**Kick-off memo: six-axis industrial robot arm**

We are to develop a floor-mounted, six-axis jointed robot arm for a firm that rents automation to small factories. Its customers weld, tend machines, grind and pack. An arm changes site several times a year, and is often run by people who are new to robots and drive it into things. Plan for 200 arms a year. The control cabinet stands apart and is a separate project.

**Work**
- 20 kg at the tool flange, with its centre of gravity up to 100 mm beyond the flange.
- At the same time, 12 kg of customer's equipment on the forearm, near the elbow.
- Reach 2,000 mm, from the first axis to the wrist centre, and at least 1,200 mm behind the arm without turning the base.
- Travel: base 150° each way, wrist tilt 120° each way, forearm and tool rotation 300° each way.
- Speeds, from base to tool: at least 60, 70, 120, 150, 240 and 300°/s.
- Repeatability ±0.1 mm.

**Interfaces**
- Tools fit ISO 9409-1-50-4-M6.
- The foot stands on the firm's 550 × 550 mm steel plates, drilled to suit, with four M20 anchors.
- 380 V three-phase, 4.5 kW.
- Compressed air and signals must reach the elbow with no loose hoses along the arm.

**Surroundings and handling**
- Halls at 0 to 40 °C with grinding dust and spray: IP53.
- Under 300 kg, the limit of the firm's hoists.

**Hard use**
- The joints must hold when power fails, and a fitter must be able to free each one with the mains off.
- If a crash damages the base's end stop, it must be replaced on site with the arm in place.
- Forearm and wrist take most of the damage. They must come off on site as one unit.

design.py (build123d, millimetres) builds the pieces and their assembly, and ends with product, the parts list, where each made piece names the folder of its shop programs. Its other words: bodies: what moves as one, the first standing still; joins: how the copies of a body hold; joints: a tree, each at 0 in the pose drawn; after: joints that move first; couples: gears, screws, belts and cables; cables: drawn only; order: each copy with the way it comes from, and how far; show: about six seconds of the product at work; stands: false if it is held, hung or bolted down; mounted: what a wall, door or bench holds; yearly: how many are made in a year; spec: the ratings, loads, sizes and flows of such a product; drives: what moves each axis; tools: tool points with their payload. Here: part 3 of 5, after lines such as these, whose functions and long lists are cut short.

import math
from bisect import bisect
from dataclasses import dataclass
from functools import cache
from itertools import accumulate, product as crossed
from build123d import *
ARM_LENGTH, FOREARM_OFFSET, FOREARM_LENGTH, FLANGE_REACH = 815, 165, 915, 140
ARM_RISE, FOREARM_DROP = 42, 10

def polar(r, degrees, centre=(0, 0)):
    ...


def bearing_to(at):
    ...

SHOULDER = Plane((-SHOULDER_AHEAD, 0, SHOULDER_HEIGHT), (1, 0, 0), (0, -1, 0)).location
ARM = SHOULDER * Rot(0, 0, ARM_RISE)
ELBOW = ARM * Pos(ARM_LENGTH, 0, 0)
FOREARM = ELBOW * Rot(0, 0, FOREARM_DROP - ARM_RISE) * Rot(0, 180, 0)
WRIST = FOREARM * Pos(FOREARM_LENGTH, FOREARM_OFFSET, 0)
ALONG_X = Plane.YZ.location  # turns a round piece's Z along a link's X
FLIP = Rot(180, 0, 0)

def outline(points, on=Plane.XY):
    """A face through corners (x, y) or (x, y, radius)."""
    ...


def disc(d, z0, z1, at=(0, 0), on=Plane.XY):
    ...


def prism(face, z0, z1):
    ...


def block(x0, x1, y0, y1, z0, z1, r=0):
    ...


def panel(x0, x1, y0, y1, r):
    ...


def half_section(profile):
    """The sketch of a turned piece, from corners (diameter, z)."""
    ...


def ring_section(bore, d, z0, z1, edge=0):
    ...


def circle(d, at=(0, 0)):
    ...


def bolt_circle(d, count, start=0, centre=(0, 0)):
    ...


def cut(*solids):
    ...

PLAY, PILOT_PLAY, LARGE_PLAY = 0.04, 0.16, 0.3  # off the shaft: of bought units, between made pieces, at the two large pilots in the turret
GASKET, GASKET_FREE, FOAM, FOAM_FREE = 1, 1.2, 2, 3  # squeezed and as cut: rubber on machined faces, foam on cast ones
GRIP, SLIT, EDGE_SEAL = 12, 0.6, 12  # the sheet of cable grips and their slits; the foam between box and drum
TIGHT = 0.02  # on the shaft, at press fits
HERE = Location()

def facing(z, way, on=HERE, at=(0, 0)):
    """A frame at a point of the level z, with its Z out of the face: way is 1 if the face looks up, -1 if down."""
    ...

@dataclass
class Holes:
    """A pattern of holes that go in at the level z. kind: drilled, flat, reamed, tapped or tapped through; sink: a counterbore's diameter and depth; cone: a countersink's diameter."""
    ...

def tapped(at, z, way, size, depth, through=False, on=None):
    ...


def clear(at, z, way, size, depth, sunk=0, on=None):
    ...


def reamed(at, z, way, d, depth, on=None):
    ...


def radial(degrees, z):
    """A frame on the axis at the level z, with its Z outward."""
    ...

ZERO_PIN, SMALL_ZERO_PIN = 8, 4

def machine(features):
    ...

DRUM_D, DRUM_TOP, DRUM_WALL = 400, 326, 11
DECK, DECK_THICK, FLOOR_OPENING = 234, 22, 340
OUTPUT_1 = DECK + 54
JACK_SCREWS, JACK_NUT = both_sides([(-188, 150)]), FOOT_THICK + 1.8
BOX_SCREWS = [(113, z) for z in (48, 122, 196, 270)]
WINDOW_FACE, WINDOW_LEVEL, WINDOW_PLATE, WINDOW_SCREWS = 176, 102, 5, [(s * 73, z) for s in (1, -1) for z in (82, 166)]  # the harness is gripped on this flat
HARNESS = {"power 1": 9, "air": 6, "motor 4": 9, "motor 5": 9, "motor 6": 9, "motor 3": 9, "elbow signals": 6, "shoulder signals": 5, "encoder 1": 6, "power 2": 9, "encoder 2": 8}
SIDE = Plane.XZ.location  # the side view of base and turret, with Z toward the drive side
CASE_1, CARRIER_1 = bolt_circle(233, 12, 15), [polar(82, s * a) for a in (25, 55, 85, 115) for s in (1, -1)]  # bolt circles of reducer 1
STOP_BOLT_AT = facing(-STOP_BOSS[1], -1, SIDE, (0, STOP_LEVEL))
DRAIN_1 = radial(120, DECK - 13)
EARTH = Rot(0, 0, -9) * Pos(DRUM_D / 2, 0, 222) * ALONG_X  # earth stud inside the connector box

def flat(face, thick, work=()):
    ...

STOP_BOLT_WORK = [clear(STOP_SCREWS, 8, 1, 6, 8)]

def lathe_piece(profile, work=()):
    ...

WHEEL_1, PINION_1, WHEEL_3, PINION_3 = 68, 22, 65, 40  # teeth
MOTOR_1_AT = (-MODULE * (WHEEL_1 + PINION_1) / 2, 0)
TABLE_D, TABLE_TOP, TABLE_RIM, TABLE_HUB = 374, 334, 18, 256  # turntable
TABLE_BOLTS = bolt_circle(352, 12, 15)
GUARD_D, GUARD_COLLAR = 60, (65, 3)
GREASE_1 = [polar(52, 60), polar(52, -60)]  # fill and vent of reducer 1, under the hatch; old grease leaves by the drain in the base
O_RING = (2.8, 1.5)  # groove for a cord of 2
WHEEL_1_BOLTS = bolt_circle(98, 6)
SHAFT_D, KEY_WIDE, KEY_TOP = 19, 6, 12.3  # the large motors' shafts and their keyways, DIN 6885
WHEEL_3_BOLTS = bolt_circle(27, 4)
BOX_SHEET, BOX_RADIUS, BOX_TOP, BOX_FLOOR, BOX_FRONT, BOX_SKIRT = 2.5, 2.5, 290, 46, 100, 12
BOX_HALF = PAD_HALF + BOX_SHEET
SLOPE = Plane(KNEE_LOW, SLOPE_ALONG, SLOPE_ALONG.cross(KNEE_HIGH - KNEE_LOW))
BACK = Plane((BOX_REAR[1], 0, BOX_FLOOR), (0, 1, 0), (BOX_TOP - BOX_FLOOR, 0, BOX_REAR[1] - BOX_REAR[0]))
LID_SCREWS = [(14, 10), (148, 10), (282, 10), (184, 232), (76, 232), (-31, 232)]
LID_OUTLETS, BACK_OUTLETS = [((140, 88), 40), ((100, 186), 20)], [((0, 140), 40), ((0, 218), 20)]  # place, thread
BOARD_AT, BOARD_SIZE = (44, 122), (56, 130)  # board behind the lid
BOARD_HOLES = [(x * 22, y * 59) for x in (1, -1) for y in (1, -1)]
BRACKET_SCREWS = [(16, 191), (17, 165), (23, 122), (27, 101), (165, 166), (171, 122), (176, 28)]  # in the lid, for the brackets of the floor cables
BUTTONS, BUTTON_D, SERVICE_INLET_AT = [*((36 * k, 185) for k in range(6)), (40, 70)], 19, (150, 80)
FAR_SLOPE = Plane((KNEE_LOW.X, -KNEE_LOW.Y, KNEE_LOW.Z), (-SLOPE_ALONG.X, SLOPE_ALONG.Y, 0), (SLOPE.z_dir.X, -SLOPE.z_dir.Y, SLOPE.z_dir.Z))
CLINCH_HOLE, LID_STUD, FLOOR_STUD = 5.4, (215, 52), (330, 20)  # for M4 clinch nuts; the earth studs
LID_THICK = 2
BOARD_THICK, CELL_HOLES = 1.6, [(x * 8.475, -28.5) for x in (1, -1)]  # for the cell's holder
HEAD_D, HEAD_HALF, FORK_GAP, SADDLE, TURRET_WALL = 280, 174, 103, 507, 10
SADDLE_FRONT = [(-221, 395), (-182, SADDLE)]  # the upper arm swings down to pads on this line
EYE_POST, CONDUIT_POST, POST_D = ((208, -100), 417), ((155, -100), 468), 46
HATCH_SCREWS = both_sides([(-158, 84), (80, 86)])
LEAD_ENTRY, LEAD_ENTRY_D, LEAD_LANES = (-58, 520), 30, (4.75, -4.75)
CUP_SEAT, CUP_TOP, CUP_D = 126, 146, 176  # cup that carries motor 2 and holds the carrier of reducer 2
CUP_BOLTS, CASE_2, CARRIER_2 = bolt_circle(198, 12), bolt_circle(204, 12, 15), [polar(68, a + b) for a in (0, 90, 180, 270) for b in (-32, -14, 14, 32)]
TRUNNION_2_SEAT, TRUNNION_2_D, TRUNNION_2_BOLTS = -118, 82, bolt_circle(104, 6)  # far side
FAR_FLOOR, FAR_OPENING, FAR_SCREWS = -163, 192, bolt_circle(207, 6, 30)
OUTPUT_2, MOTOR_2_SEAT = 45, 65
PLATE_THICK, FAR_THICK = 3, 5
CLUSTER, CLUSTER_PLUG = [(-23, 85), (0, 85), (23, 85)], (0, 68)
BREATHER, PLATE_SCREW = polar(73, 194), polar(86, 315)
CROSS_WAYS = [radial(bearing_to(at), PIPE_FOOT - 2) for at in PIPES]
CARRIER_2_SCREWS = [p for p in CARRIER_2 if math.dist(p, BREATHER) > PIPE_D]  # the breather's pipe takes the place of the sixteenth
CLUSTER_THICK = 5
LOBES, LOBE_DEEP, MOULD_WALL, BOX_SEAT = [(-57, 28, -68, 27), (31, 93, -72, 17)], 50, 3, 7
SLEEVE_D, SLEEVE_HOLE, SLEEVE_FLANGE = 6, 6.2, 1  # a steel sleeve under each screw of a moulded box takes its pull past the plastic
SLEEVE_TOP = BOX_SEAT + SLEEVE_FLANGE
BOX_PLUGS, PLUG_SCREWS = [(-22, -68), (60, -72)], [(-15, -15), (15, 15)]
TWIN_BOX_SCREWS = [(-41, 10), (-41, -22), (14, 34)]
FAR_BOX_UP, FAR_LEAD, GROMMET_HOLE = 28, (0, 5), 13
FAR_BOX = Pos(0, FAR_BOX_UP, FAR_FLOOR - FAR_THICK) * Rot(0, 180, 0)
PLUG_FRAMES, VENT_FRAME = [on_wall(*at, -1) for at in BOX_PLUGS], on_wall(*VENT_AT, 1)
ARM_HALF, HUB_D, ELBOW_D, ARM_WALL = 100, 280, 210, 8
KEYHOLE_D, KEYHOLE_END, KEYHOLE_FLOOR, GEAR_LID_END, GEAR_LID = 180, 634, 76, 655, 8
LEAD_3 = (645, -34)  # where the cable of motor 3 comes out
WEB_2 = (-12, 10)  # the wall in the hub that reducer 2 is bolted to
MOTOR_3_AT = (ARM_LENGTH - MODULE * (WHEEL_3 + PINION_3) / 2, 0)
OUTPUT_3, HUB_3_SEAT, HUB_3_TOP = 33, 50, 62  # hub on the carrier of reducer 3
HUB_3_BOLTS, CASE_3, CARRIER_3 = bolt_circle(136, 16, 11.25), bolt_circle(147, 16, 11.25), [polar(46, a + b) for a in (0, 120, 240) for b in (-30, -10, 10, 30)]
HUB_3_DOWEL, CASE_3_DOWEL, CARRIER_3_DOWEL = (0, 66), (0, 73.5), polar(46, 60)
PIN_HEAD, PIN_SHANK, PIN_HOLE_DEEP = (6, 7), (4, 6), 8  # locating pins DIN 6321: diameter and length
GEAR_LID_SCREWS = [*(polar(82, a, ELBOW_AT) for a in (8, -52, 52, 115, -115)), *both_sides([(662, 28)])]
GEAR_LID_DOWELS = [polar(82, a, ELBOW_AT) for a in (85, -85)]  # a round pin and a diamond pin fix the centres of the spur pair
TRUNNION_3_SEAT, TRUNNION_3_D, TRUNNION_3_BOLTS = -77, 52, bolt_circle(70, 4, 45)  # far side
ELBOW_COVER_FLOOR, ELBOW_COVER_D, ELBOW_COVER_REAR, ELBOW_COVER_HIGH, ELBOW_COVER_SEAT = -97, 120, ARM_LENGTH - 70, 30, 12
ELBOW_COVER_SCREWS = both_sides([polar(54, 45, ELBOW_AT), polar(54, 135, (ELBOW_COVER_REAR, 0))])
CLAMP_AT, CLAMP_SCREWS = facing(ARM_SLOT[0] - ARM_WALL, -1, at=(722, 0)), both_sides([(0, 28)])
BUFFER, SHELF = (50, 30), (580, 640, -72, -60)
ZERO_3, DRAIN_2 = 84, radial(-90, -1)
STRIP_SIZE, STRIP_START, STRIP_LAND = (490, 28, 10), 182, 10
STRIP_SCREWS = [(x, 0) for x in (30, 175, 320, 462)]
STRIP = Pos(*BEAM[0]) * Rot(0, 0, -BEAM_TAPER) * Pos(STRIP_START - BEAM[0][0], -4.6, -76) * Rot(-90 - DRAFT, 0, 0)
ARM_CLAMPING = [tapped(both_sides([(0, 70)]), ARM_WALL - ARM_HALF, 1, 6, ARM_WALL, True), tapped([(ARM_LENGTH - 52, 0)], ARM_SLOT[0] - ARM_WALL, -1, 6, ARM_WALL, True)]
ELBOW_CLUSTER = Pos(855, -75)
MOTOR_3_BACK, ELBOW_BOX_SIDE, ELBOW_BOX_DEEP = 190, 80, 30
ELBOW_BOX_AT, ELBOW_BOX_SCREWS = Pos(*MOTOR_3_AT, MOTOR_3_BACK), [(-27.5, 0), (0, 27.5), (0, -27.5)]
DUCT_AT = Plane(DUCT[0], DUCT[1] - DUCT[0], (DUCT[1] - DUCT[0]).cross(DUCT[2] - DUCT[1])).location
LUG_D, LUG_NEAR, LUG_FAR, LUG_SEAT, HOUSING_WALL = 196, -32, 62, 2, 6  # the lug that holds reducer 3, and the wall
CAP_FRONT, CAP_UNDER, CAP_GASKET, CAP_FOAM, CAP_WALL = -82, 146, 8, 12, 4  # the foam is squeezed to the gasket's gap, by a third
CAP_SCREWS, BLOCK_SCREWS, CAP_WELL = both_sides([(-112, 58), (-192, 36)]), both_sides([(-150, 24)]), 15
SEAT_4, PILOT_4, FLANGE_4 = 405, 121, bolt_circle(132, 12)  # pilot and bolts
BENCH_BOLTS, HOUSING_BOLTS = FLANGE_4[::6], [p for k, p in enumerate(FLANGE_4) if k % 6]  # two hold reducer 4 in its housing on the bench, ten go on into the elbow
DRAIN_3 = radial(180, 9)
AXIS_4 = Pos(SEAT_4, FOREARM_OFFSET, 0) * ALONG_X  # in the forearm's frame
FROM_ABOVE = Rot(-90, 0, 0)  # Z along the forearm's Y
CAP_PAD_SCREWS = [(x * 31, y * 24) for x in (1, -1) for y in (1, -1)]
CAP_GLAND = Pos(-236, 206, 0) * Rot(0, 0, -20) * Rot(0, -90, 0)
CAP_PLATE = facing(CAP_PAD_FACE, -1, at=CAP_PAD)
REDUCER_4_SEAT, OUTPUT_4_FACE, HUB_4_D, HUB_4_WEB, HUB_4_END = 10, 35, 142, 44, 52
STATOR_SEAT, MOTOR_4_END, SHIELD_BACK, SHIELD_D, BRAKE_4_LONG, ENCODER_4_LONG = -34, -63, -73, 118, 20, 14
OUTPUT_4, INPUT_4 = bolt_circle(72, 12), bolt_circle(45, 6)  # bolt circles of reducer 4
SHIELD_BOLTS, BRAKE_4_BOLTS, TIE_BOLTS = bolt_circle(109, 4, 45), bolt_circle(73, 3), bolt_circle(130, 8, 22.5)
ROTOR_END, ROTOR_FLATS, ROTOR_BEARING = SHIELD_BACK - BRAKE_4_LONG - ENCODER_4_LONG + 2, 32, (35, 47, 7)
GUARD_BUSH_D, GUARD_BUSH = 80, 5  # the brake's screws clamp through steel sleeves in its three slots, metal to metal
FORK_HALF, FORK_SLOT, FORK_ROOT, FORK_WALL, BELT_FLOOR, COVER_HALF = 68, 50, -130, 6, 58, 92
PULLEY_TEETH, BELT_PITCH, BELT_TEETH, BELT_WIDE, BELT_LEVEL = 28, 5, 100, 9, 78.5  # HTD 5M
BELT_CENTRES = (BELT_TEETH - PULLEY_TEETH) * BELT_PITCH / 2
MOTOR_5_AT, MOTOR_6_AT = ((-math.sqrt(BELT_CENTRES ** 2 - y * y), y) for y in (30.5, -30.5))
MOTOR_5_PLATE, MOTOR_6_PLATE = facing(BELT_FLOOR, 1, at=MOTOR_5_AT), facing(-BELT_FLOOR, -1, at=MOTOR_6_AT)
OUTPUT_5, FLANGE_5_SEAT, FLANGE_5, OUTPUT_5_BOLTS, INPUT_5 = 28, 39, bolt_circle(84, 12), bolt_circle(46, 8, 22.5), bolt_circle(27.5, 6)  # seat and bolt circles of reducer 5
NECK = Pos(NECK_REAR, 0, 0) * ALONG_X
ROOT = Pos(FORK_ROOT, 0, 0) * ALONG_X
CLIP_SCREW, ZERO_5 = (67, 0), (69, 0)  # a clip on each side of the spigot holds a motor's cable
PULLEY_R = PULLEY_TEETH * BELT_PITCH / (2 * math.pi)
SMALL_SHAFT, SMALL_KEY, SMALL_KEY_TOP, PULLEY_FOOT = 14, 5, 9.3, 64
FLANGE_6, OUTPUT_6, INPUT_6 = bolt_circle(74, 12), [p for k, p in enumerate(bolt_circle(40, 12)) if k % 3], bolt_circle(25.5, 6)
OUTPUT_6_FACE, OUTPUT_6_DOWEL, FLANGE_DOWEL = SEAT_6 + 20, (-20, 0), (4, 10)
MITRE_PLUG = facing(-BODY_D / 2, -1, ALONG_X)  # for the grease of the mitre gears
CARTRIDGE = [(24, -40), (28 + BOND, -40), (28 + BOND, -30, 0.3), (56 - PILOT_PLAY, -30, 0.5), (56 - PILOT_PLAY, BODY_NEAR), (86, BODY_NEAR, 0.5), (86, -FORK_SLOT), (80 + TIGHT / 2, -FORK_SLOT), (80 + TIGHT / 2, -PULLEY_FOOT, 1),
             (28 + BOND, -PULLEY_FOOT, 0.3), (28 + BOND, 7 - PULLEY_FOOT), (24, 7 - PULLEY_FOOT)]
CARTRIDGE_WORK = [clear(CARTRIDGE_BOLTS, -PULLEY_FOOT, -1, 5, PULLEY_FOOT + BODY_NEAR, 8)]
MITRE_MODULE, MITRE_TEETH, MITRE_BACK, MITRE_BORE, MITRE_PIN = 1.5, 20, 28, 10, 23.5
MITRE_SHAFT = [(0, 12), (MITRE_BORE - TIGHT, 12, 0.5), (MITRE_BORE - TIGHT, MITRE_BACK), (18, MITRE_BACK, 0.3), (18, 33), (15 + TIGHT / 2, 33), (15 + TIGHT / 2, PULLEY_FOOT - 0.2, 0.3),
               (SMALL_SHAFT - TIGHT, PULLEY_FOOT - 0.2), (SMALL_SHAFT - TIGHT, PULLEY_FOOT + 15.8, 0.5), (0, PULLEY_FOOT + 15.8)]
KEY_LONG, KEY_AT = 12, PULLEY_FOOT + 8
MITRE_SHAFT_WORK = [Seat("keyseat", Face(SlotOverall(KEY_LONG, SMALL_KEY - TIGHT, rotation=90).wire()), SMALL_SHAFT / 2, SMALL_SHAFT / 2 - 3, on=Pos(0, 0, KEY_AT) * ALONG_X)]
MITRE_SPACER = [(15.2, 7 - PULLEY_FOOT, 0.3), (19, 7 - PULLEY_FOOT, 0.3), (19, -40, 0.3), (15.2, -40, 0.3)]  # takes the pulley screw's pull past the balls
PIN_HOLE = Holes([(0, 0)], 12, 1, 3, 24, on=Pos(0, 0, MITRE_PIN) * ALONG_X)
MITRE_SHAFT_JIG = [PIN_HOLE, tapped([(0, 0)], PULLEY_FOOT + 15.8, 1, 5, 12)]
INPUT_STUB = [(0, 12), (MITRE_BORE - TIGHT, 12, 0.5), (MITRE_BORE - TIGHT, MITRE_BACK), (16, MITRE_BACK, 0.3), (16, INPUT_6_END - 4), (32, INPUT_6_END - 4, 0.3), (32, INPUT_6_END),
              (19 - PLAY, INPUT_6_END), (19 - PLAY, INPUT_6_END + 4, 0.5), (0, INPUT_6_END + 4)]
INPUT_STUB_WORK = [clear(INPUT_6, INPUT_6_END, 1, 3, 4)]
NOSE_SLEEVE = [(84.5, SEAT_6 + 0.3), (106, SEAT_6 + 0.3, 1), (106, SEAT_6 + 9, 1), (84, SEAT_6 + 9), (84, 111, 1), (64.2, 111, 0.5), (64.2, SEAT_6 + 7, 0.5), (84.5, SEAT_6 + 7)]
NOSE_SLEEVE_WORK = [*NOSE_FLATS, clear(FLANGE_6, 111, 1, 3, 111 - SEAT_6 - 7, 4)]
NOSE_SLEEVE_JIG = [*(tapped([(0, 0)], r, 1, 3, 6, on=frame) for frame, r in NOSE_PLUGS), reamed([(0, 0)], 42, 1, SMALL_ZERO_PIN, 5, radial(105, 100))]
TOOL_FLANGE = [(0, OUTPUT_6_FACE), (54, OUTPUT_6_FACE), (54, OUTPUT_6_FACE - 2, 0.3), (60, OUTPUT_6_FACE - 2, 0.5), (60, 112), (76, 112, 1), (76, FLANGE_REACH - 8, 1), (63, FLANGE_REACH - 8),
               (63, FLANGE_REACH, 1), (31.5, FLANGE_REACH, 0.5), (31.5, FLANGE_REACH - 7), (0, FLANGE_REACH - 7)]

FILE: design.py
TOOL_FLANGE_WORK = [clear(OUTPUT_6, FLANGE_REACH, 1, 3, FLANGE_REACH - OUTPUT_6_FACE, 15), tapped(bolt_circle(50, 4, 45), FLANGE_REACH, 1, 6, 10), reamed([(25, 0)], FLANGE_REACH, 1, 6, 8),
                    reamed([OUTPUT_6_DOWEL], OUTPUT_6_FACE, -1, FLANGE_DOWEL[0], 6)]
TOOL_FLANGE_JIG = [*(tapped([(0, 0)], 38, 1, 4, 6, on=radial(90 * k, 122)) for k in range(4)), reamed([(0, 0)], 38, 1, SMALL_ZERO_PIN, 5, radial(105, 124))]


def make_wrist_cartridge():
    return lathe_piece(CARTRIDGE, CARTRIDGE_WORK)


def make_mitre_shaft():
    return lathe_piece(MITRE_SHAFT, MITRE_SHAFT_WORK + MITRE_SHAFT_JIG)


def make_mitre_spacer():
    return lathe_piece(MITRE_SPACER)


def make_input_stub():
    return lathe_piece(INPUT_STUB, INPUT_STUB_WORK + [PIN_HOLE])


def make_nose_sleeve():
    return lathe_piece(NOSE_SLEEVE, NOSE_SLEEVE_WORK + NOSE_SLEEVE_JIG)


def make_tool_flange():
    return lathe_piece(TOOL_FLANGE, TOOL_FLANGE_WORK + TOOL_FLANGE_JIG)


# ---------------------------------------------------------------- bought: fasteners
CAP_HEAD = {3: (5.5, 2.5), 4: (7, 3), 5: (8.5, 4), 6: (10, 5), 8: (13, 6), 10: (16, 8)}  # ISO 4762: across the head, key
BUTTON_HEAD = {3: (5.7, 2), 4: (7.6, 2.5), 5: (9.5, 3), 6: (10.5, 4), 8: (14, 5)}  # ISO 7380


def hexagon(across):
    return outline(bolt_circle(across / math.cos(math.pi / 6), 6))


@cache
def make_screw(standard, size, length):
    if standard == "ISO4762":
        (d, key), high = CAP_HEAD[size], size
        head = [(d, 0), (d, high, size / 10), (0, high)]
    elif standard == "ISO7380":
        (d, key), high = BUTTON_HEAD[size], 0.55 * size
        head = [(d, 0), (d, 0.15 * high), (0.85 * d, 0.6 * high), (0.5 * d, high), (0, high)]
    elif standard == "ISO10642":
        key, high, head = BUTTON_HEAD[size][1], 0, [(2.24 * size, 0), (0, 0)]
    elif standard == "TAPPING":
        key, high, head = 2, 2.4, [(5.5, 0), (5.5, 2.4, 0.9), (0, 2.4)]
    else:
        key, high, head = size / 2, 0, [(0, 0)]
    with BuildPart() as screw:
        revolve(half_section([(0, -length), (size, -length, size / 10), (size, -0.62 * size * (standard == "ISO10642")), *head]))
        cut(prism(hexagon(key), high, 0.45 * high if high else -key))
    return screw.part


# Ribbed conical lock washers, drawn pressed flat and without their ribs: bore, diameter, thickness
LOCK_WASHER = {3: (3.2, 5.5, 0.45), 4: (4.3, 7, 0.5), 5: (5.3, 9, 0.6), 6: (6.4, 10, 0.7)}


@cache
def make_ring(bore, d, high, edge=0):
    with BuildPart() as ring:
        revolve(ring_section(bore, d, 0, high, edge))
    return ring.part


@cache
def make_dowel(d, length):
    """ISO 2338, m6."""
    return lathe_piece([(0, 0), (d + TIGHT / 2, 0, d / 10), (d + TIGHT / 2, length, d / 10), (0, length)])


PIN_LEAD, PIN_LAND, PIN_WAIST = 2, 1, 4.8


@cache
def make_locating_pin(diamond):
    """DIN 6321, with its shoulder at z = 0. The diamond form bears on two lands, on Y, and leaves play along X."""
    (d, high), (shank, deep) = PIN_HEAD, PIN_SHANK
    with BuildPart() as pin:
        revolve(half_section([(0, -deep), (shank + TIGHT, -deep, 0.4), (shank + TIGHT, 0), (d - TIGHT, 0), (d - TIGHT, high - PIN_LEAD), (d - 1, high), (0, high)]))
        if diamond:
            cut(*(prism(outline([(s * PIN_LAND / 2, -d / 2), (s * d, -d / 2), (s * d, d / 2), (s * PIN_LAND / 2, d / 2), (s * PIN_WAIST / 2, 0)]), 0, high) for s in (1, -1)))
    return pin.part


SPRING_PIN_D, SPRING_PIN_L, SPRING_PIN_WALL, SPRING_PIN_CHAMFER, SPRING_PIN_SLOT = 3, 24, 0.6, 0.6, 0.36  # ISO 8752, as fitted; it is 3.5 when free


def make_spring_pin():
    with BuildPart() as pin:
        with Locations((0, 0, -SPRING_PIN_L / 2)):
            Cylinder(SPRING_PIN_D / 2, SPRING_PIN_L)
            chamfer(pin.edges().filter_by(GeomType.CIRCLE), SPRING_PIN_CHAMFER, 0.5 * SPRING_PIN_WALL)
            Cylinder(SPRING_PIN_D / 2 - SPRING_PIN_WALL, SPRING_PIN_L, mode=Mode.SUBTRACT)
        with Locations((0, -SPRING_PIN_D / 2, -SPRING_PIN_L / 2)):
            Box(SPRING_PIN_SLOT, SPRING_PIN_D, SPRING_PIN_L, mode=Mode.SUBTRACT)
    return pin.part


def flanged_sleeve(bore, long):
    return lathe_piece([(bore, 0), (SLEEVE_D, 0, 0.2), (SLEEVE_D, long), (7.8, long), (7.8, long + SLEEVE_FLANGE), (bore, long + SLEEVE_FLANGE)])


@cache
def make_box_sleeve():
    return flanged_sleeve(4.3, BOX_SEAT)


@cache
def make_brake_sleeve():
    return flanged_sleeve(3.3, GUARD_BUSH)


@cache
def make_clinch_nut():
    return lathe_piece([(4, -0.9), (CLINCH_HOLE, -0.9), (CLINCH_HOLE, 0), (7.9, 0), (7.9, 2), (4, 2)])


@cache
def make_stud():
    return lathe_piece([(0, 0), (6, 0), (6, 12, 0.6), (0, 12)])


@cache
def make_lock_nut(size, across, high):
    return flat(hexagon(across) - circle(size), high)


TERMINAL_THICK, TERMINAL_BARREL = 1, (0, -21, 2.5)


def make_ring_terminal():
    with BuildPart() as terminal:
        add([disc(12, 0, TERMINAL_THICK), block(-3, 3, -13, 0, 0, TERMINAL_THICK), Pos(TERMINAL_BARREL) * FROM_ABOVE * disc(4.6, 0, 10)])
        cut(disc(6.4, -1, 2))
    return terminal.part


def make_key():
    with BuildPart() as key:
        with BuildSketch():
            SlotOverall(KEY_LONG, SMALL_KEY, rotation=90)
        extrude(amount=SMALL_KEY)
    return key.part


@cache
def make_o_ring(bore):
    with BuildPart() as ring:
        Torus(bore / 2 + 1, 1)
    return ring.part


BUFFER_STUD = 12


def make_buffer():
    d, high = BUFFER
    return lathe_piece([(0, -BUFFER_STUD), (8, -BUFFER_STUD, 0.8), (8, 0), (d, 0), (d, high, 3), (0, high)])


CLIP_FOOT, CLIP_WIDE, CLIP_REACH, CLIP_RISE = 1.5, 12, 16, 6.5


def make_cable_clip():
    with BuildPart() as clip:
        add([block(1 - CLIP_REACH, 6, -CLIP_WIDE / 2, CLIP_WIDE / 2, 0, CLIP_FOOT), SIDE * disc(2 * CLIP_RISE, -CLIP_WIDE / 2, CLIP_WIDE / 2, (-CLIP_REACH, CLIP_RISE))])
        cut(SIDE * disc(9, -CLIP_WIDE, CLIP_WIDE, (-CLIP_REACH, CLIP_RISE)), disc(5.3, -1, 2))
    return clip.part


def make_harness_clamp():
    with BuildPart() as clamp:
        add([block(-CLIP_WIDE / 2, CLIP_WIDE / 2, -34, 34, 0, CLIP_FOOT), ALONG_X * prism(outline([(-22.5, 0), (22.5, 0), (22.5, 11.5, 5), (-22.5, 11.5, 5)]), -CLIP_WIDE / 2, CLIP_WIDE / 2)])
        cut(ALONG_X * block(-20.5, 20.5, -4, 9.5, -CLIP_WIDE, CLIP_WIDE, 3), *(disc(5.3, -1, 2, p) for p in CLAMP_SCREWS))
    return clamp.part


EYE_SHANK, EYE_COLLAR, EYE_RISE, EYE_OUTER, EYE_INNER, EYE_HIGH = 27, 35, 12, 63, 35, 62  # DIN 580 M16


def make_eye_bolt():
    wire = (EYE_OUTER - EYE_INNER) / 2
    with BuildPart() as bolt:
        revolve(half_section([(0, -EYE_SHANK), (16, -EYE_SHANK, 1.2), (16, 0), (EYE_COLLAR, 0), (EYE_COLLAR, 0.45 * EYE_RISE), (0.56 * wire, EYE_RISE), (0, EYE_RISE)]))
        with Locations(Location((0, 0, EYE_HIGH - EYE_OUTER / 2), (90, 0, 0))):
            Torus((EYE_OUTER - wire) / 2, wire / 2)
    return bolt.part


# ---------------------------------------------------------------- bought: bearings and seals
@cache
def make_bearing_ring(bore, d, wide, outer):
    """One ring of a thin ball bearing, with its raceway."""
    pitch, ball = (bore + d) / 2, (d - bore) / 4
    with BuildPart() as ring:
        revolve(ring_section(*((pitch + 0.6 * ball, d) if outer else (bore, pitch - 0.6 * ball)), 0, wide, wide / 25))
        with Locations((0, 0, wide / 2)):
            Torus(pitch / 2, 0.52 * ball, mode=Mode.SUBTRACT)
    return ring.part


@cache
def make_balls(bore, d, wide):
    pitch, ball = (bore + d) / 2, (d - bore) / 4
    with BuildPart() as balls:
        revolve(ring_section(pitch - ball / 3, pitch + ball / 3, wide / 2 - ball / 4, wide / 2 + ball / 4))
        with Locations((0, 0, wide / 2)):
            with PolarLocations(pitch / 2, int(1.6 * pitch / ball)):
                Sphere(ball / 2)
    return balls.part


def make_small_bearing_ring(bore, d, wide, outer):
    split = bore + 0.32 * (d - bore)
    return make_ring(split + 0.4, d, wide, 0.3) if outer else make_ring(bore, split, wide)


@cache
def make_lip_seal(shaft, d, wide):
    lip = shaft + (d - shaft) * 0.3
    return lathe_piece([(lip, 0), (d + 0.3, 0, 0.4), (d + 0.3, wide, 0.4), (d - 2, wide), (d - 2, 0.3 * wide), (lip + 1, 0.3 * wide), (lip + 1, wide), (lip - 1, wide), (shaft - 0.6, 0.7 * wide), (lip - 1, 0.3 * wide)])


# ---------------------------------------------------------------- bought: servo motors, the flange at z = 0 and the shaft toward -Z
@dataclass(frozen=True)
class Servo:
    side: float
    length: float
    flange: float
    pilot: float
    bolt_circle: float
    screw: int
    shaft: float
    shoulder: float
    end: float
    encoder: tuple
    sockets: tuple
    socket: float
    box_screws: tuple = ()

    @property
    def bolts(self):
        return bolt_circle(self.bolt_circle, 4, 45)

    @property
    def bore(self):
        return 0.72 * self.side

    @property
    def brake_at(self):
        return self.length - 14 - 0.2 * self.side

    @property
    def end_thread(self):
        return tapped([(0, 0)], -self.end, -1, 6 if self.shaft == SHAFT_D else 5, 16)

    @property
    def box_threads(self):
        return tapped(list(self.box_screws), self.length, 1, 4, 10)


MOTOR_1 = Servo(110, 125, 12, 95, 130, 8, SHAFT_D, 15, 31.4, (44, 22), ((12, -38), (-12, -38)), 14)
MOTOR_2 = Servo(110, 140, 12, 95, 130, 8, SHAFT_D, 5, 40, (44, 22), ((12, -38), (-12, -38)), 14, tuple(TWIN_BOX_SCREWS))
MOTOR_3 = Servo(80, MOTOR_3_BACK - KEYHOLE_FLOOR - GEAR_LID, 9, 70, 90, 6, SHAFT_D, 9, 25.4, (40, 20), ((29, 0),), 12, tuple(ELBOW_BOX_SCREWS))
MOTOR_5 = Servo(60, 96, 6, 50, 70, 4, SMALL_SHAFT, PULLEY_FOOT - BELT_FLOOR, 21.9, (36, 30), ((-24, 0),), 10)
MOTOR_6 = Servo(60, 82, 6, 50, 70, 4, SMALL_SHAFT, PULLEY_FOOT - BELT_FLOOR, 21.9, (36, 30), ((-24, 0),), 10)
SOCKET_HIGH = 8


def make_motor_stator(m):
    notch = CAP_HEAD[m.screw][0] + 3
    with BuildPart() as stator:
        with BuildSketch():
            RectangleRounded(m.side, m.side, m.side / 10)
        extrude(amount=m.length)
        with BuildSketch(Plane.XY.offset(m.flange)):
            with PolarLocations(m.bolt_circle / 2 + notch / 2, 4, 45):
                SlotOverall(2 * notch, notch)
        extrude(amount=m.length, mode=Mode.SUBTRACT)
        add([disc(m.pilot - PLAY, -3, 0), *(disc(m.socket, m.length, m.length + SOCKET_HIGH, p) for p in m.sockets)])
        cut(disc(m.bore, m.flange, m.length - 14), disc(m.shaft + 6.2, -4, m.length))
        machine([clear(m.bolts, m.flange, 1, m.screw, m.flange)] + ([m.box_threads] if m.box_screws else []))
    return stator.part


def make_motor_windings(m):
    with BuildPart() as windings:
        revolve(ring_section(0.62 * m.bore + 1, m.bore, m.flange + 2, m.brake_at - 3, 1.5))
    return windings.part


def make_motor_rotor(m):
    key, top = (KEY_WIDE, KEY_TOP) if m.shaft == SHAFT_D else (SMALL_KEY, SMALL_KEY_TOP)
    thick, magnets = m.shaft + 6, 0.62 * m.bore
    with BuildPart() as rotor:
        revolve(half_section([(0, -m.end), (m.shaft - TIGHT, -m.end, 0.5), (m.shaft - TIGHT, -m.shoulder), (thick, -m.shoulder), (thick, m.flange + 8), (magnets, m.flange + 8), (magnets, m.brake_at - 9),
                              (thick, m.brake_at - 9), (thick, m.length - 1), (9, m.length - 1), (9, m.length + 10), (0, m.length + 10)]))
        add(block(0, top - 0.3, -key / 2 + 0.01, key / 2 - 0.01, 1 - m.end, -m.shoulder - 1))
        machine([m.end_thread])
    return rotor.part


def make_motor_brake(m):
    with BuildPart() as brake:
        revolve(ring_section(m.shaft + 6.2, m.bore, m.brake_at, m.length - 14, 1))
    return brake.part


def make_motor_encoder(m):
    d, high = m.encoder
    return lathe_piece([(9.2, m.length), (d, m.length), (d, m.length + high, 2), (0, m.length + high), (0, m.length + 11), (9.2, m.length + 11)])


# ---------------------------------------------------------------- bought: cycloidal reducers
@dataclass
class Cycloidal:
    """Levels are those of the link. case, flange, carrier: diameter, bottom, top; waist: where the two main bearings run; port: the way out for old grease;
    floor: the corners of a boss under the case; dowels: a hole in the case and one in the carrier."""
    case: tuple
    flange: tuple
    carrier: tuple
    waist: float
    bore: list
    shaft: list
    case_holes: Holes
    output: Holes
    port: Location
    input: Holes = None
    floor: tuple = ()
    dowels: tuple = ()

    @property
    def race(self):
        return self.case[0] - 9

    @property
    def head(self):
        return self.case[2] - 8

    @property
    def bearings(self):
        return [self.head - 11, self.case[1] + 4]


CASE_SEAL = 186  # the lip seal between the floor of reducer 1 and the guard tube

REDUCER_1 = Cycloidal((214, 196, 282), (250, DECK, DECK + 22), (196, 200, OUTPUT_1), 182, [(80, OUTPUT_1), (80, 255.2), (104.4, 255.2), (104.4, 219.8), (80, 219.8), (80, 200)],
                      [(64, 199.5), (79.6, 199.5, 1), (79.6, 220), (104, 220), (104, 255), (79.6, 255), (79.6, OUTPUT_1 + 0.5), (112 - PLAY, OUTPUT_1 + 0.5), (112 - PLAY, OUTPUT_1 + 6, 0.5), (64, OUTPUT_1 + 6)],
                      clear(CASE_1, DECK + 22, 1, 10, 22), tapped(CARRIER_1, OUTPUT_1, 1, 10, 19), DRAIN_1, tapped(WHEEL_1_BOLTS, OUTPUT_1 + 6, 1, 5, 5.5, True),
                      ((GUARD_D + 3, CASE_SEAL + 8), (80, CASE_SEAL + 8), (80, CASE_SEAL, 0.5), (92, CASE_SEAL, 0.5), (92, 196)))
REDUCER_2 = Cycloidal((186, -31, 41), (221, WEB_2[1], WEB_2[1] + 22), (160, -27, OUTPUT_2), 152, [(36.4, OUTPUT_2), (36.4, 12.2), (60.4, 12.2), (60.4, -14.2), (36.4, -14.2), (36.4, -27)],
                      [(0, -27.5), (36, -27.5, 1), (36, -14), (60, -14), (60, 12), (36, 12), (36, 56, 1), (SHAFT_D, 56, 0.5), (SHAFT_D, 22), (0, 22)],
                      clear(CASE_2, WEB_2[1] + 22, 1, 10, 22), tapped(CARRIER_2, OUTPUT_2, 1, 10, 19), DRAIN_2)
REDUCER_3 = Cycloidal((133, -30, 30), (159, -LUG_SEAT, 12), (112, -26, OUTPUT_3), 104, [(50, OUTPUT_3), (50, OUTPUT_3 - 3), (40.4, OUTPUT_3 - 3), (40.4, 8.2), (54.4, 8.2), (54.4, -14.2), (40.4, -14.2), (40.4, -26)],
                      [(0, -26.5), (40, -26.5, 1), (40, -14), (54, -14), (54, 8), (40, 8), (40, OUTPUT_3 - 1, 0.5), (14, OUTPUT_3 - 1, 0.3), (14, OUTPUT_3 - 4.5), (0, OUTPUT_3 - 4.5)],
                      clear(CASE_3, 12, 1, 6, 14), tapped(CARRIER_3, OUTPUT_3, 1, 8, 18), Rot(0, 180, 0) * DRAIN_3, tapped(WHEEL_3_BOLTS, OUTPUT_3 - 1, 1, 4, 9),
                      dowels=(reamed([CASE_3_DOWEL], 12, 1, PIN_HEAD[0], 14), reamed([CARRIER_3_DOWEL], OUTPUT_3, 1, PIN_HEAD[0], PIN_HOLE_DEEP)))
MAIN_BEARING = 10


def make_reducer_case(r):
    (d, low, top), (flange, under, over), ring = r.case, r.flange, r.waist + 4
    floor = r.floor or [(0, low)]
    return lathe_piece([*floor, (d - PLAY, low, 1), (d - PLAY, under), (flange, under, 0.5), (flange, over, 0.5), (d, over), (d, top, 1), (r.race, top),
                        (r.race, r.bearings[0]), (ring, r.bearings[0]), (ring, r.bearings[1] + MAIN_BEARING), (r.race, r.bearings[1] + MAIN_BEARING), (r.race, low + 3), (floor[0][0], low + 3)],
                       [r.case_holes, Holes([(0, 0)], d / 2, 1, 6, (d - ring) / 2 + 1, on=r.port), *r.dowels[:1]])


def make_reducer_carrier(r):
    d, low, top = r.carrier
    return lathe_piece([(r.waist, low, 1), (r.waist, r.head), (d - PLAY, r.head), (d - PLAY, top, 0.5), *r.bore], [r.output, *r.dowels[1:]])


def make_reducer_input(r):
    with BuildPart() as shaft:
        revolve(half_section(r.shaft))
        if r.input:
            machine([r.input])
        else:
            cut(block(0, KEY_TOP, -KEY_WIDE / 2, KEY_WIDE / 2, 22, 60))
    return shaft.part


def make_main_bearing(r):
    return make_ring(r.waist + 0.1, r.race, MAIN_BEARING, 0.8)


def make_reducer_seal(r):
    return make_ring(r.carrier[0] - 1, r.race + 0.3, 6, 0.6)


# ---------------------------------------------------------------- bought: hollow strain wave units, the flange's seat at z = 0
@dataclass
class StrainWave:
    flange: tuple
    body: tuple
    output: tuple
    shaft: tuple
    end: tuple
    flange_holes: Holes
    output_threads: Holes
    input_threads: Holes
    dowels: tuple = ()


REDUCER_4 = StrainWave((147, 11), (115, -32.5), (97, 25), (36, 44), (54, -39.5), clear(FLANGE_4, 11, 1, 5, 11), tapped(OUTPUT_4, 25, 1, 5, 8.5), tapped(INPUT_4, -39.5, -1, 4, 6.2, True))
REDUCER_5 = StrainWave((90, 8), (74, -25.5), (62, 19), (21, 26), (34, -31.5), clear(FLANGE_5, 8, 1, 3, 8), tapped(OUTPUT_5_BOLTS, 19, 1, 4, 6), tapped(INPUT_5, -31.5, -1, 3, 4.5, True))
REDUCER_6 = StrainWave((84, 7), (64, -28.5), (54, 20), (19, 24), (32, -35.5), clear(FLANGE_6, 7, 1, 3, 7), tapped(OUTPUT_6, 20, 1, 3, 7), tapped(INPUT_6, -35.5, -1, 3, 4.5, True),
                       (reamed([OUTPUT_6_DOWEL], 20, 1, FLANGE_DOWEL[0] + 0.1, 5.5),))


def make_wave_housing(r):
    (flange, thick), (d, low), (out, top), bore = r.flange, r.body, r.output, r.shaft[1] + 0.9
    return lathe_piece([(bore, low), (d - PLAY, low, 0.8), (d - PLAY, 0), (flange, 0), (flange, thick), (d - PLAY, thick), (d - PLAY, top - 2.5, 0.8), (out + 0.9, top - 2.5), (out + 0.9, 2), (bore, 2)], [r.flange_holes])


def make_wave_output(r):
    (d, top), bore = r.output, r.shaft[1] + 0.9
    return lathe_piece([(bore, 2.3), (d - PLAY, 2.3, 0.5), (d - PLAY, top, 0.5), (bore, top)], [r.output_threads, *r.dowels])


def make_wave_generator(r):
    (bore, d), (end, low), top = r.shaft, r.end, r.output[1] - 0.5
    return lathe_piece([(bore, low), (end - PLAY, low, 0.3), (end - PLAY, r.body[1] - 0.4), (d, r.body[1] - 0.4), (d, top, 0.5), (bore, top)], [r.input_threads])


# ---------------------------------------------------------------- bought: frameless motor, brake and encoder of axis 4
STACK, END_WINDING, BRAKE_SQUARE = 15, 6, 40


def make_frameless_stack():
    with BuildPart() as stack:
        revolve(ring_section(75, 100 - PLAY, 0, STACK))
        with PolarLocations(37.5, 18):
            Box(2.4, 1.2, 3 * STACK, mode=Mode.SUBTRACT)
    return stack.part


def make_frameless_windings():
    return make_ring(77, 95, END_WINDING, 1.5)


def make_frameless_rotor():
    with BuildPart() as rotor:
        revolve(ring_section(62, 73.8, 0, STACK + 4))
        with PolarLocations(36.9, 20):
            Box(5, 0.5, 3 * STACK, mode=Mode.SUBTRACT)
    return rotor.part


def with_flats(d, across_x, across_y):
    return (circle(d) & panel(-across_x / 2, across_x / 2, -across_y / 2, across_y / 2, 0.1)).face()


def on_rotor_flats(face, thick):
    return flat(face - with_flats(ROTOR_BEARING[0], 99, ROTOR_FLATS), thick)


def make_brake_body():
    return lathe_piece([(48, 0), (80, 0, 0.5), (80, BRAKE_4_LONG, 0.5), (37, BRAKE_4_LONG), (37, 14), (48, 14), (48, 9), (66, 9), (66, 3), (48, 3)], [clear(BRAKE_4_BOLTS, BRAKE_4_LONG, 1, 3, BRAKE_4_LONG)])


def make_brake_hub():
    return on_rotor_flats(with_flats(46, BRAKE_SQUARE, BRAKE_SQUARE), 12)


def make_brake_disc():
    """It slides on the hub's square, so that the springs clamp it on both faces."""
    return flat(circle(65) - with_flats(46.4, BRAKE_SQUARE + 0.1, BRAKE_SQUARE + 0.1), 5.6)


def make_encoder_reader():
    return lathe_piece([(57, 0), (80, 0, 0.5), (80, ENCODER_4_LONG, 0.5), (37, ENCODER_4_LONG), (37, 11), (57, 11)], [clear(BRAKE_4_BOLTS, ENCODER_4_LONG, 1, 3, ENCODER_4_LONG)])


def make_encoder_ring():
    return on_rotor_flats(circle(56), 8)


# ---------------------------------------------------------------- bought: belts and mitre gears
BELT_BACK, BELT_LAND, BELT_TOOTH = 1.2, 0.55, [(0.6, 1.95), (1.15, 1.5), (1.4, 0.8), (1.5, 0)]


def belt_point(s, out):
    """The point that lies s along the pitch line, and out beyond it."""
    half, s = divmod(s % (BELT_TEETH * BELT_PITCH), BELT_TEETH * BELT_PITCH / 2)
    x, y = (s, PULLEY_R + out) if s < BELT_CENTRES else polar(PULLEY_R + out, 90 - math.degrees((s - BELT_CENTRES) / PULLEY_R), (BELT_CENTRES, 0))
    return (BELT_CENTRES - x, -y) if half else (x, y)


@cache
def make_belt():
    tooth = [(-u, deep) for u, deep in BELT_TOOTH[::-1]] + BELT_TOOTH
    with BuildPart() as belt:
        with BuildSketch():
            with Locations((BELT_CENTRES / 2, 0)):
                SlotCenterToCenter(BELT_CENTRES, 2 * (PULLEY_R + BELT_BACK))
            add(outline([belt_point(k * BELT_PITCH + u, -BELT_LAND - deep) for k in range(BELT_TEETH) for u, deep in tooth]), mode=Mode.SUBTRACT)
        extrude(amount=BELT_WIDE / 2, both=True)
    return belt.part


@cache
def make_mitre_gear():
    """The apex of the pitch cone is at the origin."""
    cone, face, r = MITRE_MODULE * MITRE_TEETH / math.sqrt(2), 7, MITRE_MODULE * MITRE_TEETH / 2
    inner = (cone - face) / cone
    back = lambda up, scale=1: (scale * (r + up / math.sqrt(2)), scale * (r - up / math.sqrt(2)))
    flank = [(-2.3, 1.45), (-0.9, 1.33), (0, 1.08), (0.8, 0.75), (MITRE_MODULE, 0.42)]
    root = -1.25 * MITRE_MODULE
    with BuildPart() as gear:
        revolve(outline([(MITRE_BORE / 2, back(root, inner)[1]), back(root, inner), back(root), back(-4.2), (12, MITRE_BACK), (MITRE_BORE / 2, MITRE_BACK)], Plane.XZ))
        ends = [Wire.make_polygon([(back(up, scale)[0], side * half * scale, back(up, scale)[1]) for side in (1, -1) for up, half in flank[::side]]) for scale in (0.995, inner + 0.005)]
        with PolarLocations(0, MITRE_TEETH):
            add(Solid.make_loft(ends, True))
        machine([PIN_HOLE])
    return gear.part


# ---------------------------------------------------------------- bought: outlets, plugs and conduit fittings
@dataclass
class Outlet:
    """A panel fitting: its thread and the length of that, its bore, its outside from the panel outward, its lock nut, the depth of its contact insert, and the angles of its keys."""
    thread: int
    neck: float
    bore: float
    outside: list
    nut: tuple
    insert: float = 0
    keys: tuple = ()


LARGE_OUTLET = Outlet(40, 12, 28, [(58, 0), (58, 8, 2), (50, 8), (36, 66), (46, 66, 1), (46, 76, 1), (34, 76), (34, 112, 1)], (46, 6), 20, (90,))
USER_OUTLET = Outlet(40, 12, 24, [(58, 0), (58, 8, 2), (50, 8), (36, 80), (46, 80, 1), (46, 92, 1), (32, 92), (32, 135, 1)], LARGE_OUTLET.nut, 20, (30, 210))  # the motor cable's plug can't enter it
SMALL_OUTLET = Outlet(20, 10, 8, [(28, 0), (28, 7, 1), (24, 7), (16, 36), (20, 36, 0.5), (20, 42, 0.5), (12, 42), (12, 66, 1)], (24, 4), 14)
AIR_INLET = Outlet(20, 10, 6, [(28, 0), (28, 7, 1), (24, 7), (16, 48), (20, 48, 0.5), (20, 55, 0.5), (12, 55), (12, 88, 1)], SMALL_OUTLET.nut)
SERVICE_INLET = Outlet(20, 10, 14, [(28, 0), (28, 4, 1), (20, 4), (20, 18, 0.5)], SMALL_OUTLET.nut, 14, (90,))
CAP_OUTLET = Outlet(20, 10, 6, [(38, 0), (38, 8, 2), (33, 8), (20, 76), (24, 76, 1), (24, 83, 1), (14, 83), (14, 112, 1)], (24, 4))
CONDUIT_SOCKET = Outlet(32, 9, 24, [(52, 0), (52, 14, 1), (38, 14), (38, 24)], (36, 5), 16)
CONDUIT_D, CONDUIT_LONG, SOCKET_SLEEVE, HOLDER_RISE, HOLDER_STUD = 46, 70, 28, 26, 16


def make_outlet(o):
    inside = [(o.bore, o.insert - o.neck), (0, o.insert - o.neck), (0, -o.neck)] if o.insert else [(o.bore, -o.neck)]
    with BuildPart() as body:
        revolve(half_section([(o.thread, -o.neck, 0.5), (o.thread, 0), *o.outside, (o.bore, o.outside[-1][1]), *inside]))
        for angle in o.keys:
            add(Rot(0, 0, angle) * block(o.bore / 2 - 2, o.bore / 2 + 1, -1.5, 1.5, 0, o.outside[-1][1] - 2))
    return body.part


BUTTON_NECK, BUTTON_DEEP, BUTTON_NUT = 16, 30, (22, 3)


@cache
def make_button():
    return lathe_piece([(0, -BUTTON_DEEP), (16, -BUTTON_DEEP), (16, -BUTTON_NECK), (BUTTON_D, -BUTTON_NECK, 0.5), (BUTTON_D, 0), (22, 0), (22, 2, 0.5), (15, 2), (15, 1), (14, 1), (14, 2), (0, 2)])


def make_seal_washer(o):
    return make_ring(o.thread, o.outside[0][0] - 1, GASKET_FREE)


def make_conduit_sleeve(length):
    return make_ring(38, CONDUIT_D, length, 1)


def make_conduit_holder():
    with BuildPart() as holder:
        revolve(half_section([(0, -HOLDER_STUD), (10, -HOLDER_STUD, 1), (10, 0), (30, 0), (30, 8), (0, 8)]))
        add(SIDE * disc(CONDUIT_D + 4, -14, 14, (0, HOLDER_RISE)))
        cut(SIDE * disc(CONDUIT_D, -20, 20, (0, HOLDER_RISE)))
    return holder.part


PLUG_BLOCK, PLUG_DROP, PLUG_STUB, PLUG_SEAT = 30, 100, 60, 3.5


@cache
def make_angled_plug():
    with BuildPart() as plug:
        add(block(-21, 21, -21, 21, 0, PLUG_BLOCK, 3))
        revolve(half_section([(0, PLUG_BLOCK), (32, PLUG_BLOCK), (26, PLUG_DROP - 20), (22, PLUG_DROP - 20), (22, PLUG_DROP), (0, PLUG_DROP)]))
        add(Pos(0, 0, PLUG_DROP) * ALONG_X * lathe_piece([(0, -PLUG_STUB), (20, -PLUG_STUB, 0.5), (24, -40), (24, 20, 1), (0, 20)]))
        cut(disc(18, 14, PLUG_DROP), Pos(0, 0, PLUG_DROP) * ALONG_X * disc(18.5, -PLUG_STUB - 1, 21))
        machine([Holes(PLUG_SCREWS, PLUG_BLOCK, 1, 3.2, PLUG_BLOCK, sink=(6, PLUG_BLOCK - PLUG_SEAT))])
    return plug.part


def make_grommet():
    return lathe_piece([(0, -14), (LEAD_ENTRY_D + 0.6, -14, 1), (LEAD_ENTRY_D + 0.6, 0), (36, 0), (36, 3, 1.5), (0, 3)],
                       [Holes([(x, 0)], 3, 1, HARNESS[name], 17) for x, name in zip(LEAD_LANES, ("power 2", "encoder 2"))])


def make_small_grommet(cable):
    return lathe_piece([(cable, -5), (GROMMET_HOLE + 0.5, -5, 0.5), (GROMMET_HOLE + 0.5, 0), (17, 0), (17, 2, 0.8), (cable, 2)])


def make_vent():
    return lathe_piece([(0, -8), (4.65, -8, 0.4), (4.65, 0), (12, 0), (12, 13, 2), (0, 13)])


def make_breather():
    return lathe_piece([(0, -11), (6, -11, 0.6), (6, 0), (24, 0), (24, 8), (28, 8, 1), (28, 26, 3), (0, 26)])


BLOCK_EAR, BLOCK_HIGH = 4, 26


def make_plug_block():
    with BuildPart() as plugs:
        add([block(-8, 8, -31, 31, 0, BLOCK_EAR, 4), block(-25, 25, -17, 17, 0, BLOCK_HIGH, 3)])
        with Locations((0, 0, BLOCK_HIGH)):
            with GridLocations(15, 16, 3, 2):
                Hole(5, 8)
        machine([clear([(0, y) for x, y in BLOCK_SCREWS], BLOCK_EAR, 1, 4, BLOCK_EAR)])
    return plugs.part


# ---------------------------------------------------------------- where things sit
def turn(degrees):
    return Rot(0, 0, degrees)


def level(z):
    return Pos(0, 0, z)


LID = SLOPE.location * level(GASKET)
BOARD = LID * Pos(*BOARD_AT, LID_THICK - 8) * FLIP
WHEEL_1_AT, WHEEL_3_AT = level(OUTPUT_1 + 6), ELBOW * level(OUTPUT_3 - 1)
CASE_3_AT = ELBOW * turn(FOREARM_DROP - ARM_RISE)
LID_3 = ARM * level(KEYHOLE_FLOOR)
DRIVE_4 = FOREARM * AXIS_4
REDUCER_4_AT = DRIVE_4 * level(REDUCER_4_SEAT)
BRAKE_4 = DRIVE_4 * level(SHIELD_BACK) * FLIP
ENCODER_4 = BRAKE_4 * level(BRAKE_4_LONG)
DRIVE_5 = WRIST * level(FLANGE_5_SEAT + REDUCER_5.flange[1]) * FLIP
BELT_5, BELT_6 = WRIST * turn(bearing_to(MOTOR_5_AT)), WRIST * turn(bearing_to(MOTOR_6_AT)) * FLIP
NOSE = WRIST * ALONG_X
SHAFT_6 = NOSE * turn(bearing_to(MOTOR_6_AT) + 180 / MITRE_TEETH)
TOP = FOREARM * FROM_ABOVE
PLUG_BLOCK_AT = TOP * Pos(BLOCK_SCREWS[0][0], 0, CAP_UNDER)
# Each motor: its data, where its flange sits, and how far its shaft is turned.
MOTORS = {
    1: (MOTOR_1, Pos(*MOTOR_1_AT, TABLE_TOP) * turn(90), 180 / PINION_1 - 90),
    2: (MOTOR_2, SHOULDER * level(MOTOR_2_SEAT), 0),
    3: (MOTOR_3, LID_3 * Pos(*MOTOR_3_AT, GEAR_LID), 0),
    5: (MOTOR_5, WRIST * MOTOR_5_PLATE * FLIP, -bearing_to(MOTOR_5_AT)),
    6: (MOTOR_6, WRIST * MOTOR_6_PLATE * FLIP, bearing_to(MOTOR_6_AT)),
}
STATOR = {k: at for k, (m, at, angle) in MOTORS.items()}
ROTOR = {k: at * turn(angle) for k, (m, at, angle) in MOTORS.items()}
ON_SHAFT = {k: ROTOR[k] * level(-m.shoulder) * FLIP for k, (m, at, angle) in MOTORS.items()}
PULLEYS = [ON_SHAFT[5], ON_SHAFT[6], BELT_6 * level(PULLEY_FOOT)]
PINIONS = [ON_SHAFT[1], ON_SHAFT[3]]
PINION_WASHER, WASHER_THICK = 16.5, 2
TWIN_BOXES = [STATOR[2] * level(MOTOR_2.length), SHOULDER * FAR_BOX]
PLUGS = [box * frame * turn(180 * side) for side, box in enumerate(TWIN_BOXES) for frame in PLUG_FRAMES]
CLUSTERS = [SHOULDER * level(CUP_TOP + PLATE_THICK), LID_3 * ELBOW_CLUSTER * level(GEAR_LID)]
LARGE_OUTLETS = [LID * Pos(*LID_OUTLETS[0][0], LID_THICK), BACK.location * Pos(*BACK_OUTLETS[0][0])]
SMALL_OUTLETS = [LID * Pos(*LID_OUTLETS[1][0], LID_THICK), BACK.location * Pos(*BACK_OUTLETS[1][0])]
PANELS = [LID_THICK, BOX_SHEET]
STUDS = [facing(LID_THICK, -1, LID, LID_STUD), Pos(*FLOOR_STUD, BOX_FLOOR)]
STUD_SEATS = [at * level(thick) for at, thick in zip(STUDS, PANELS)]
PLATE_AT, STRIP_AT, ROOT_AT = FOREARM * CAP_PLATE * level(FOAM), ARM * STRIP * level(FOAM), WRIST * ROOT * level(FOAM)
SOCKET_AT, GLAND_AT = PLATE_AT * level(2), FOREARM * CAP_GLAND
ON_SEAL = level(GASKET)  # each panel fitting sits on a rubber washer
SMALL_GROMMET = facing(FAR_FLOOR - FAR_THICK, -1, SHOULDER, FAR_LEAD)
LEAD_GROMMETS = [facing(KEYHOLE_FLOOR, 1, ARM, LEAD_3), facing(0, -1, ARM * DUCT_AT * ALONG_X)]
*BUTTONS_AT, SERVICE_AT = (FAR_SLOPE.location * Pos(-x, y) for x, y in (*BUTTONS, SERVICE_INLET_AT))
WINDOW_AT, ELBOW_COVER_AT = ALONG_X * level(WINDOW_FACE), facing(ELBOW_COVER_FLOOR, -1, ARM)
HARNESS_GRIPS = [facing((WINDOW_PLATE + GRIP) / 2, -1, WINDOW_AT, (0, WINDOW_LEVEL)), level(TABLE_TOP + 1 - GRIP)]
SADDLE_FACE = Pos(SADDLE_FRONT[1][0], 0, SADDLE) * Rot(0, -bearing_to(tuple(Vector(SADDLE_FRONT[1]) - Vector(SADDLE_FRONT[0]))), 0) * turn(90)
CLIPS = [facing(-5, -1, WRIST * NECK * turn(angle), CLIP_SCREW) for angle in (180, 0)]
O_RINGS = [STATOR[1] * level(-O_RING[1] / 2), SHOULDER * level(OUTPUT_2 + O_RING[1] / 2), STATOR[2] * level(-O_RING[1] / 2)]
HOLDER = Pos(*CONDUIT_POST[0], CONDUIT_POST[1])
GROMMET = SIDE * Pos(*LEAD_ENTRY, 168.5)
SHOULDER_BEARING, ELBOW_BEARING, WRIST_BEARING, MITRE_BEARING = (80, 100, 10), (50, 65, 7), (80, 100, 10), (15, 28, 7)
MITRE_BEARINGS = [WRIST * level(-40), WRIST * level(-PULLEY_FOOT)]
# Each diamond pin has its play toward the pilot or round pin that it works with: in the housing, in the arm, under the hub, and under the gear lid
DIAMOND_PINS = [*(frame * turn(bearing_to(at)) * facing(z, side, at=(math.hypot(*at), 0))
                  for frame, at, z, side in ((CASE_3_AT, CASE_3_DOWEL, -LUG_SEAT, 1), (ELBOW, HUB_3_DOWEL, HUB_3_SEAT, 1), (ELBOW, CARRIER_3_DOWEL, OUTPUT_3, -1))),
                LID_3 * Pos(*GEAR_LID_DOWELS[1]) * turn(90)]


def heads(frame, points, z, way=1):
    return [facing(z, way, frame, p) for p in points]


# Each set of screws: standard, size, length, and where the heads bear. Cap screws are of class 12.9, the others of 10.9.
# Those in metal, but for the earth screw, get threadlocker, which also seals their holes; plates on machined faces lie on liquid sealant. Neither is drawn
SCREWS = {
    "Jack screw": ("ISO4026", 10, 40, heads(HERE, JACK_SCREWS, 42)),
    "Stop screw": ("ISO4762", 6, 20, [STOP_BOLT_AT * at for at in STOP_BOLT_WORK[0].frames]),
    "Window screw": ("ISO7380", 5, 12, heads(WINDOW_AT, WINDOW_SCREWS, WINDOW_PLATE)),
    "Drain plug": ("ISO4026", 10, 10, [DRAIN_1 * level(DRUM_D / 2 - 1), ARM * DRAIN_2 * level(HUB_D / 2), FOREARM * DRAIN_3 * level(LUG_D / 2 - 0.5), WRIST * MITRE_PLUG * level(-0.5)]),
    "Box screw": ("ISO7380", 6, 12, [at for s in (1, -1) for at in heads(SIDE, BOX_SCREWS, s * BOX_HALF, s)]),
    "Earth screw": ("ISO4762", 6, 10, [EARTH * level(TERMINAL_THICK)]),
    "Lid screw": ("ISO7380", 4, 8, heads(LID, LID_SCREWS, LID_THICK)),
    "Bracket screw": ("ISO7380", 4, 6, heads(LID, BRACKET_SCREWS, LID_THICK)),
    "Board screw": ("ISO7380", 3, 6, heads(BOARD, BOARD_HOLES, BOARD_THICK)),
    "Case screw 1": ("ISO4762", 10, 40, REDUCER_1.case_holes.frames),
    "Wheel screw 1": ("ISO4762", 5, 20, heads(WHEEL_1_AT, WHEEL_1_BOLTS, 15)),
    "Carrier screw 1": ("ISO4762", 10, 50, heads(HERE, CARRIER_1, TABLE_TOP - 11)),
    "Turret screw": ("ISO4762", 8, 25, heads(HERE, TABLE_BOLTS, TABLE_TOP - TABLE_RIM + 8.5, -1)),
    "Motor screw 1": ("ISO4762", 8, 25, heads(STATOR[1], MOTOR_1.bolts, MOTOR_1.flange)),
    "Pinion screw": ("ISO7380", 6, 16, [at * level(PINION_WASHER + WASHER_THICK) for at in PINIONS]),
    "Hatch screw": ("ISO7380", 5, 12, heads(HERE, HATCH_SCREWS, SADDLE + FOAM + 2)),
    "Case screw 2": ("ISO4762", 10, 40, [ARM * at for at in REDUCER_2.case_holes.frames]),
    "Cup screw": ("ISO4762", 10, 30, heads(SHOULDER, CUP_BOLTS, CUP_TOP - 11)),
    "Carrier screw 2": ("ISO4762", 10, 25, heads(SHOULDER, CARRIER_2_SCREWS, MOTOR_2_SEAT - 11)),
    "Way plug": ("ISO4026", 8, 8, [SHOULDER * at * level(CUP_D / 2 - 0.5) for at in CROSS_WAYS]),
    "Motor screw 2": ("ISO4762", 8, 25, heads(STATOR[2], MOTOR_2.bolts, MOTOR_2.flange)),
    "Shoulder trunnion screw": ("ISO4762", 8, 25, heads(SHOULDER, TRUNNION_2_BOLTS, TRUNNION_2_SEAT - 10, -1)),
    "Near plate screw": ("ISO7380", 5, 12, heads(CLUSTERS[0], [PLATE_SCREW], 0)),
    "Far plate screw": ("ISO7380", 5, 12, heads(SHOULDER, FAR_SCREWS, FAR_FLOOR - FAR_THICK, -1)),
    "Shoulder cluster screw": ("ISO4762", 5, 16, heads(CLUSTERS[0], CLUSTER, CLUSTER_THICK)),
    "Elbow cluster screw": ("ISO4762", 5, 12, heads(CLUSTERS[1], CLUSTER, CLUSTER_THICK)),
    "Grease plug": ("ISO7380", 6, 12, [facing(CLUSTER_THICK, 1, at, CLUSTER_PLUG) for at in CLUSTERS] + heads(HERE, GREASE_1, TABLE_TOP)),
    "Near box screw": ("ISO4762", 4, 16, heads(TWIN_BOXES[0], TWIN_BOX_SCREWS, SLEEVE_TOP)),
    "Far box screw": ("ISO4762", 4, 12, heads(TWIN_BOXES[1], TWIN_BOX_SCREWS, SLEEVE_TOP)),
    "Plug screw": ("TAPPING", 2.9, 9.5, [at for plug in PLUGS for at in heads(plug, PLUG_SCREWS, PLUG_SEAT)]),
    "Arm plug": ("ISO7380", 6, 8, [ARM * at for holes in ARM_CLAMPING for at in holes.frames]),
    "Strip screw": ("ISO7380", 5, 16, heads(STRIP_AT, STRIP_SCREWS, STRIP_SIZE[2] - 3)),
    "Case screw 3": ("ISO4762", 6, 30, [CASE_3_AT * at for at in REDUCER_3.case_holes.frames]),
    "Hub screw": ("ISO4762", 6, 20, heads(ELBOW, HUB_3_BOLTS, HUB_3_TOP - 6.5)),
    "Carrier screw 3": ("ISO4762", 8, 35, heads(ELBOW, CARRIER_3, HUB_3_TOP - 9)),
    "Wheel screw 3": ("ISO4762", 4, 40, heads(WHEEL_3_AT, WHEEL_3_BOLTS, 33)),
    "Motor screw 3": ("ISO4762", 6, 16, heads(STATOR[3], MOTOR_3.bolts, MOTOR_3.flange)),
    "Gear lid screw": ("ISO4762", 4, 16, heads(LID_3, GEAR_LID_SCREWS, GEAR_LID)),
    "Elbow box screw": ("ISO4762", 4, 16, heads(STATOR[3], ELBOW_BOX_SCREWS, MOTOR_3.length + SLEEVE_TOP)),
    "Elbow trunnion screw": ("ISO4762", 5, 16, heads(ELBOW, TRUNNION_3_BOLTS, TRUNNION_3_SEAT - 6, -1)),
    "Clamp screw": ("ISO7380", 5, 10, heads(ARM * CLAMP_AT, CLAMP_SCREWS, CLIP_FOOT)),
    "Elbow cover screw": ("ISO4762", 4, 20, heads(ELBOW_COVER_AT, ELBOW_COVER_SCREWS, ELBOW_COVER_SEAT)),
    "Plug block screw": ("ISO4762", 4, 12, heads(TOP, BLOCK_SCREWS, CAP_UNDER + BLOCK_EAR)),
    "Cap screw": ("ISO4762", 4, 20, heads(TOP, CAP_SCREWS, CAP_UNDER + 13.5)),
    "Cap plate screw": ("ISO7380", 3, 10, heads(SOCKET_AT, CAP_PAD_SCREWS, 0)),
    "Bench screw": ("ISO4762", 5, 20, heads(REDUCER_4_AT, BENCH_BOLTS, REDUCER_4.flange[1])),
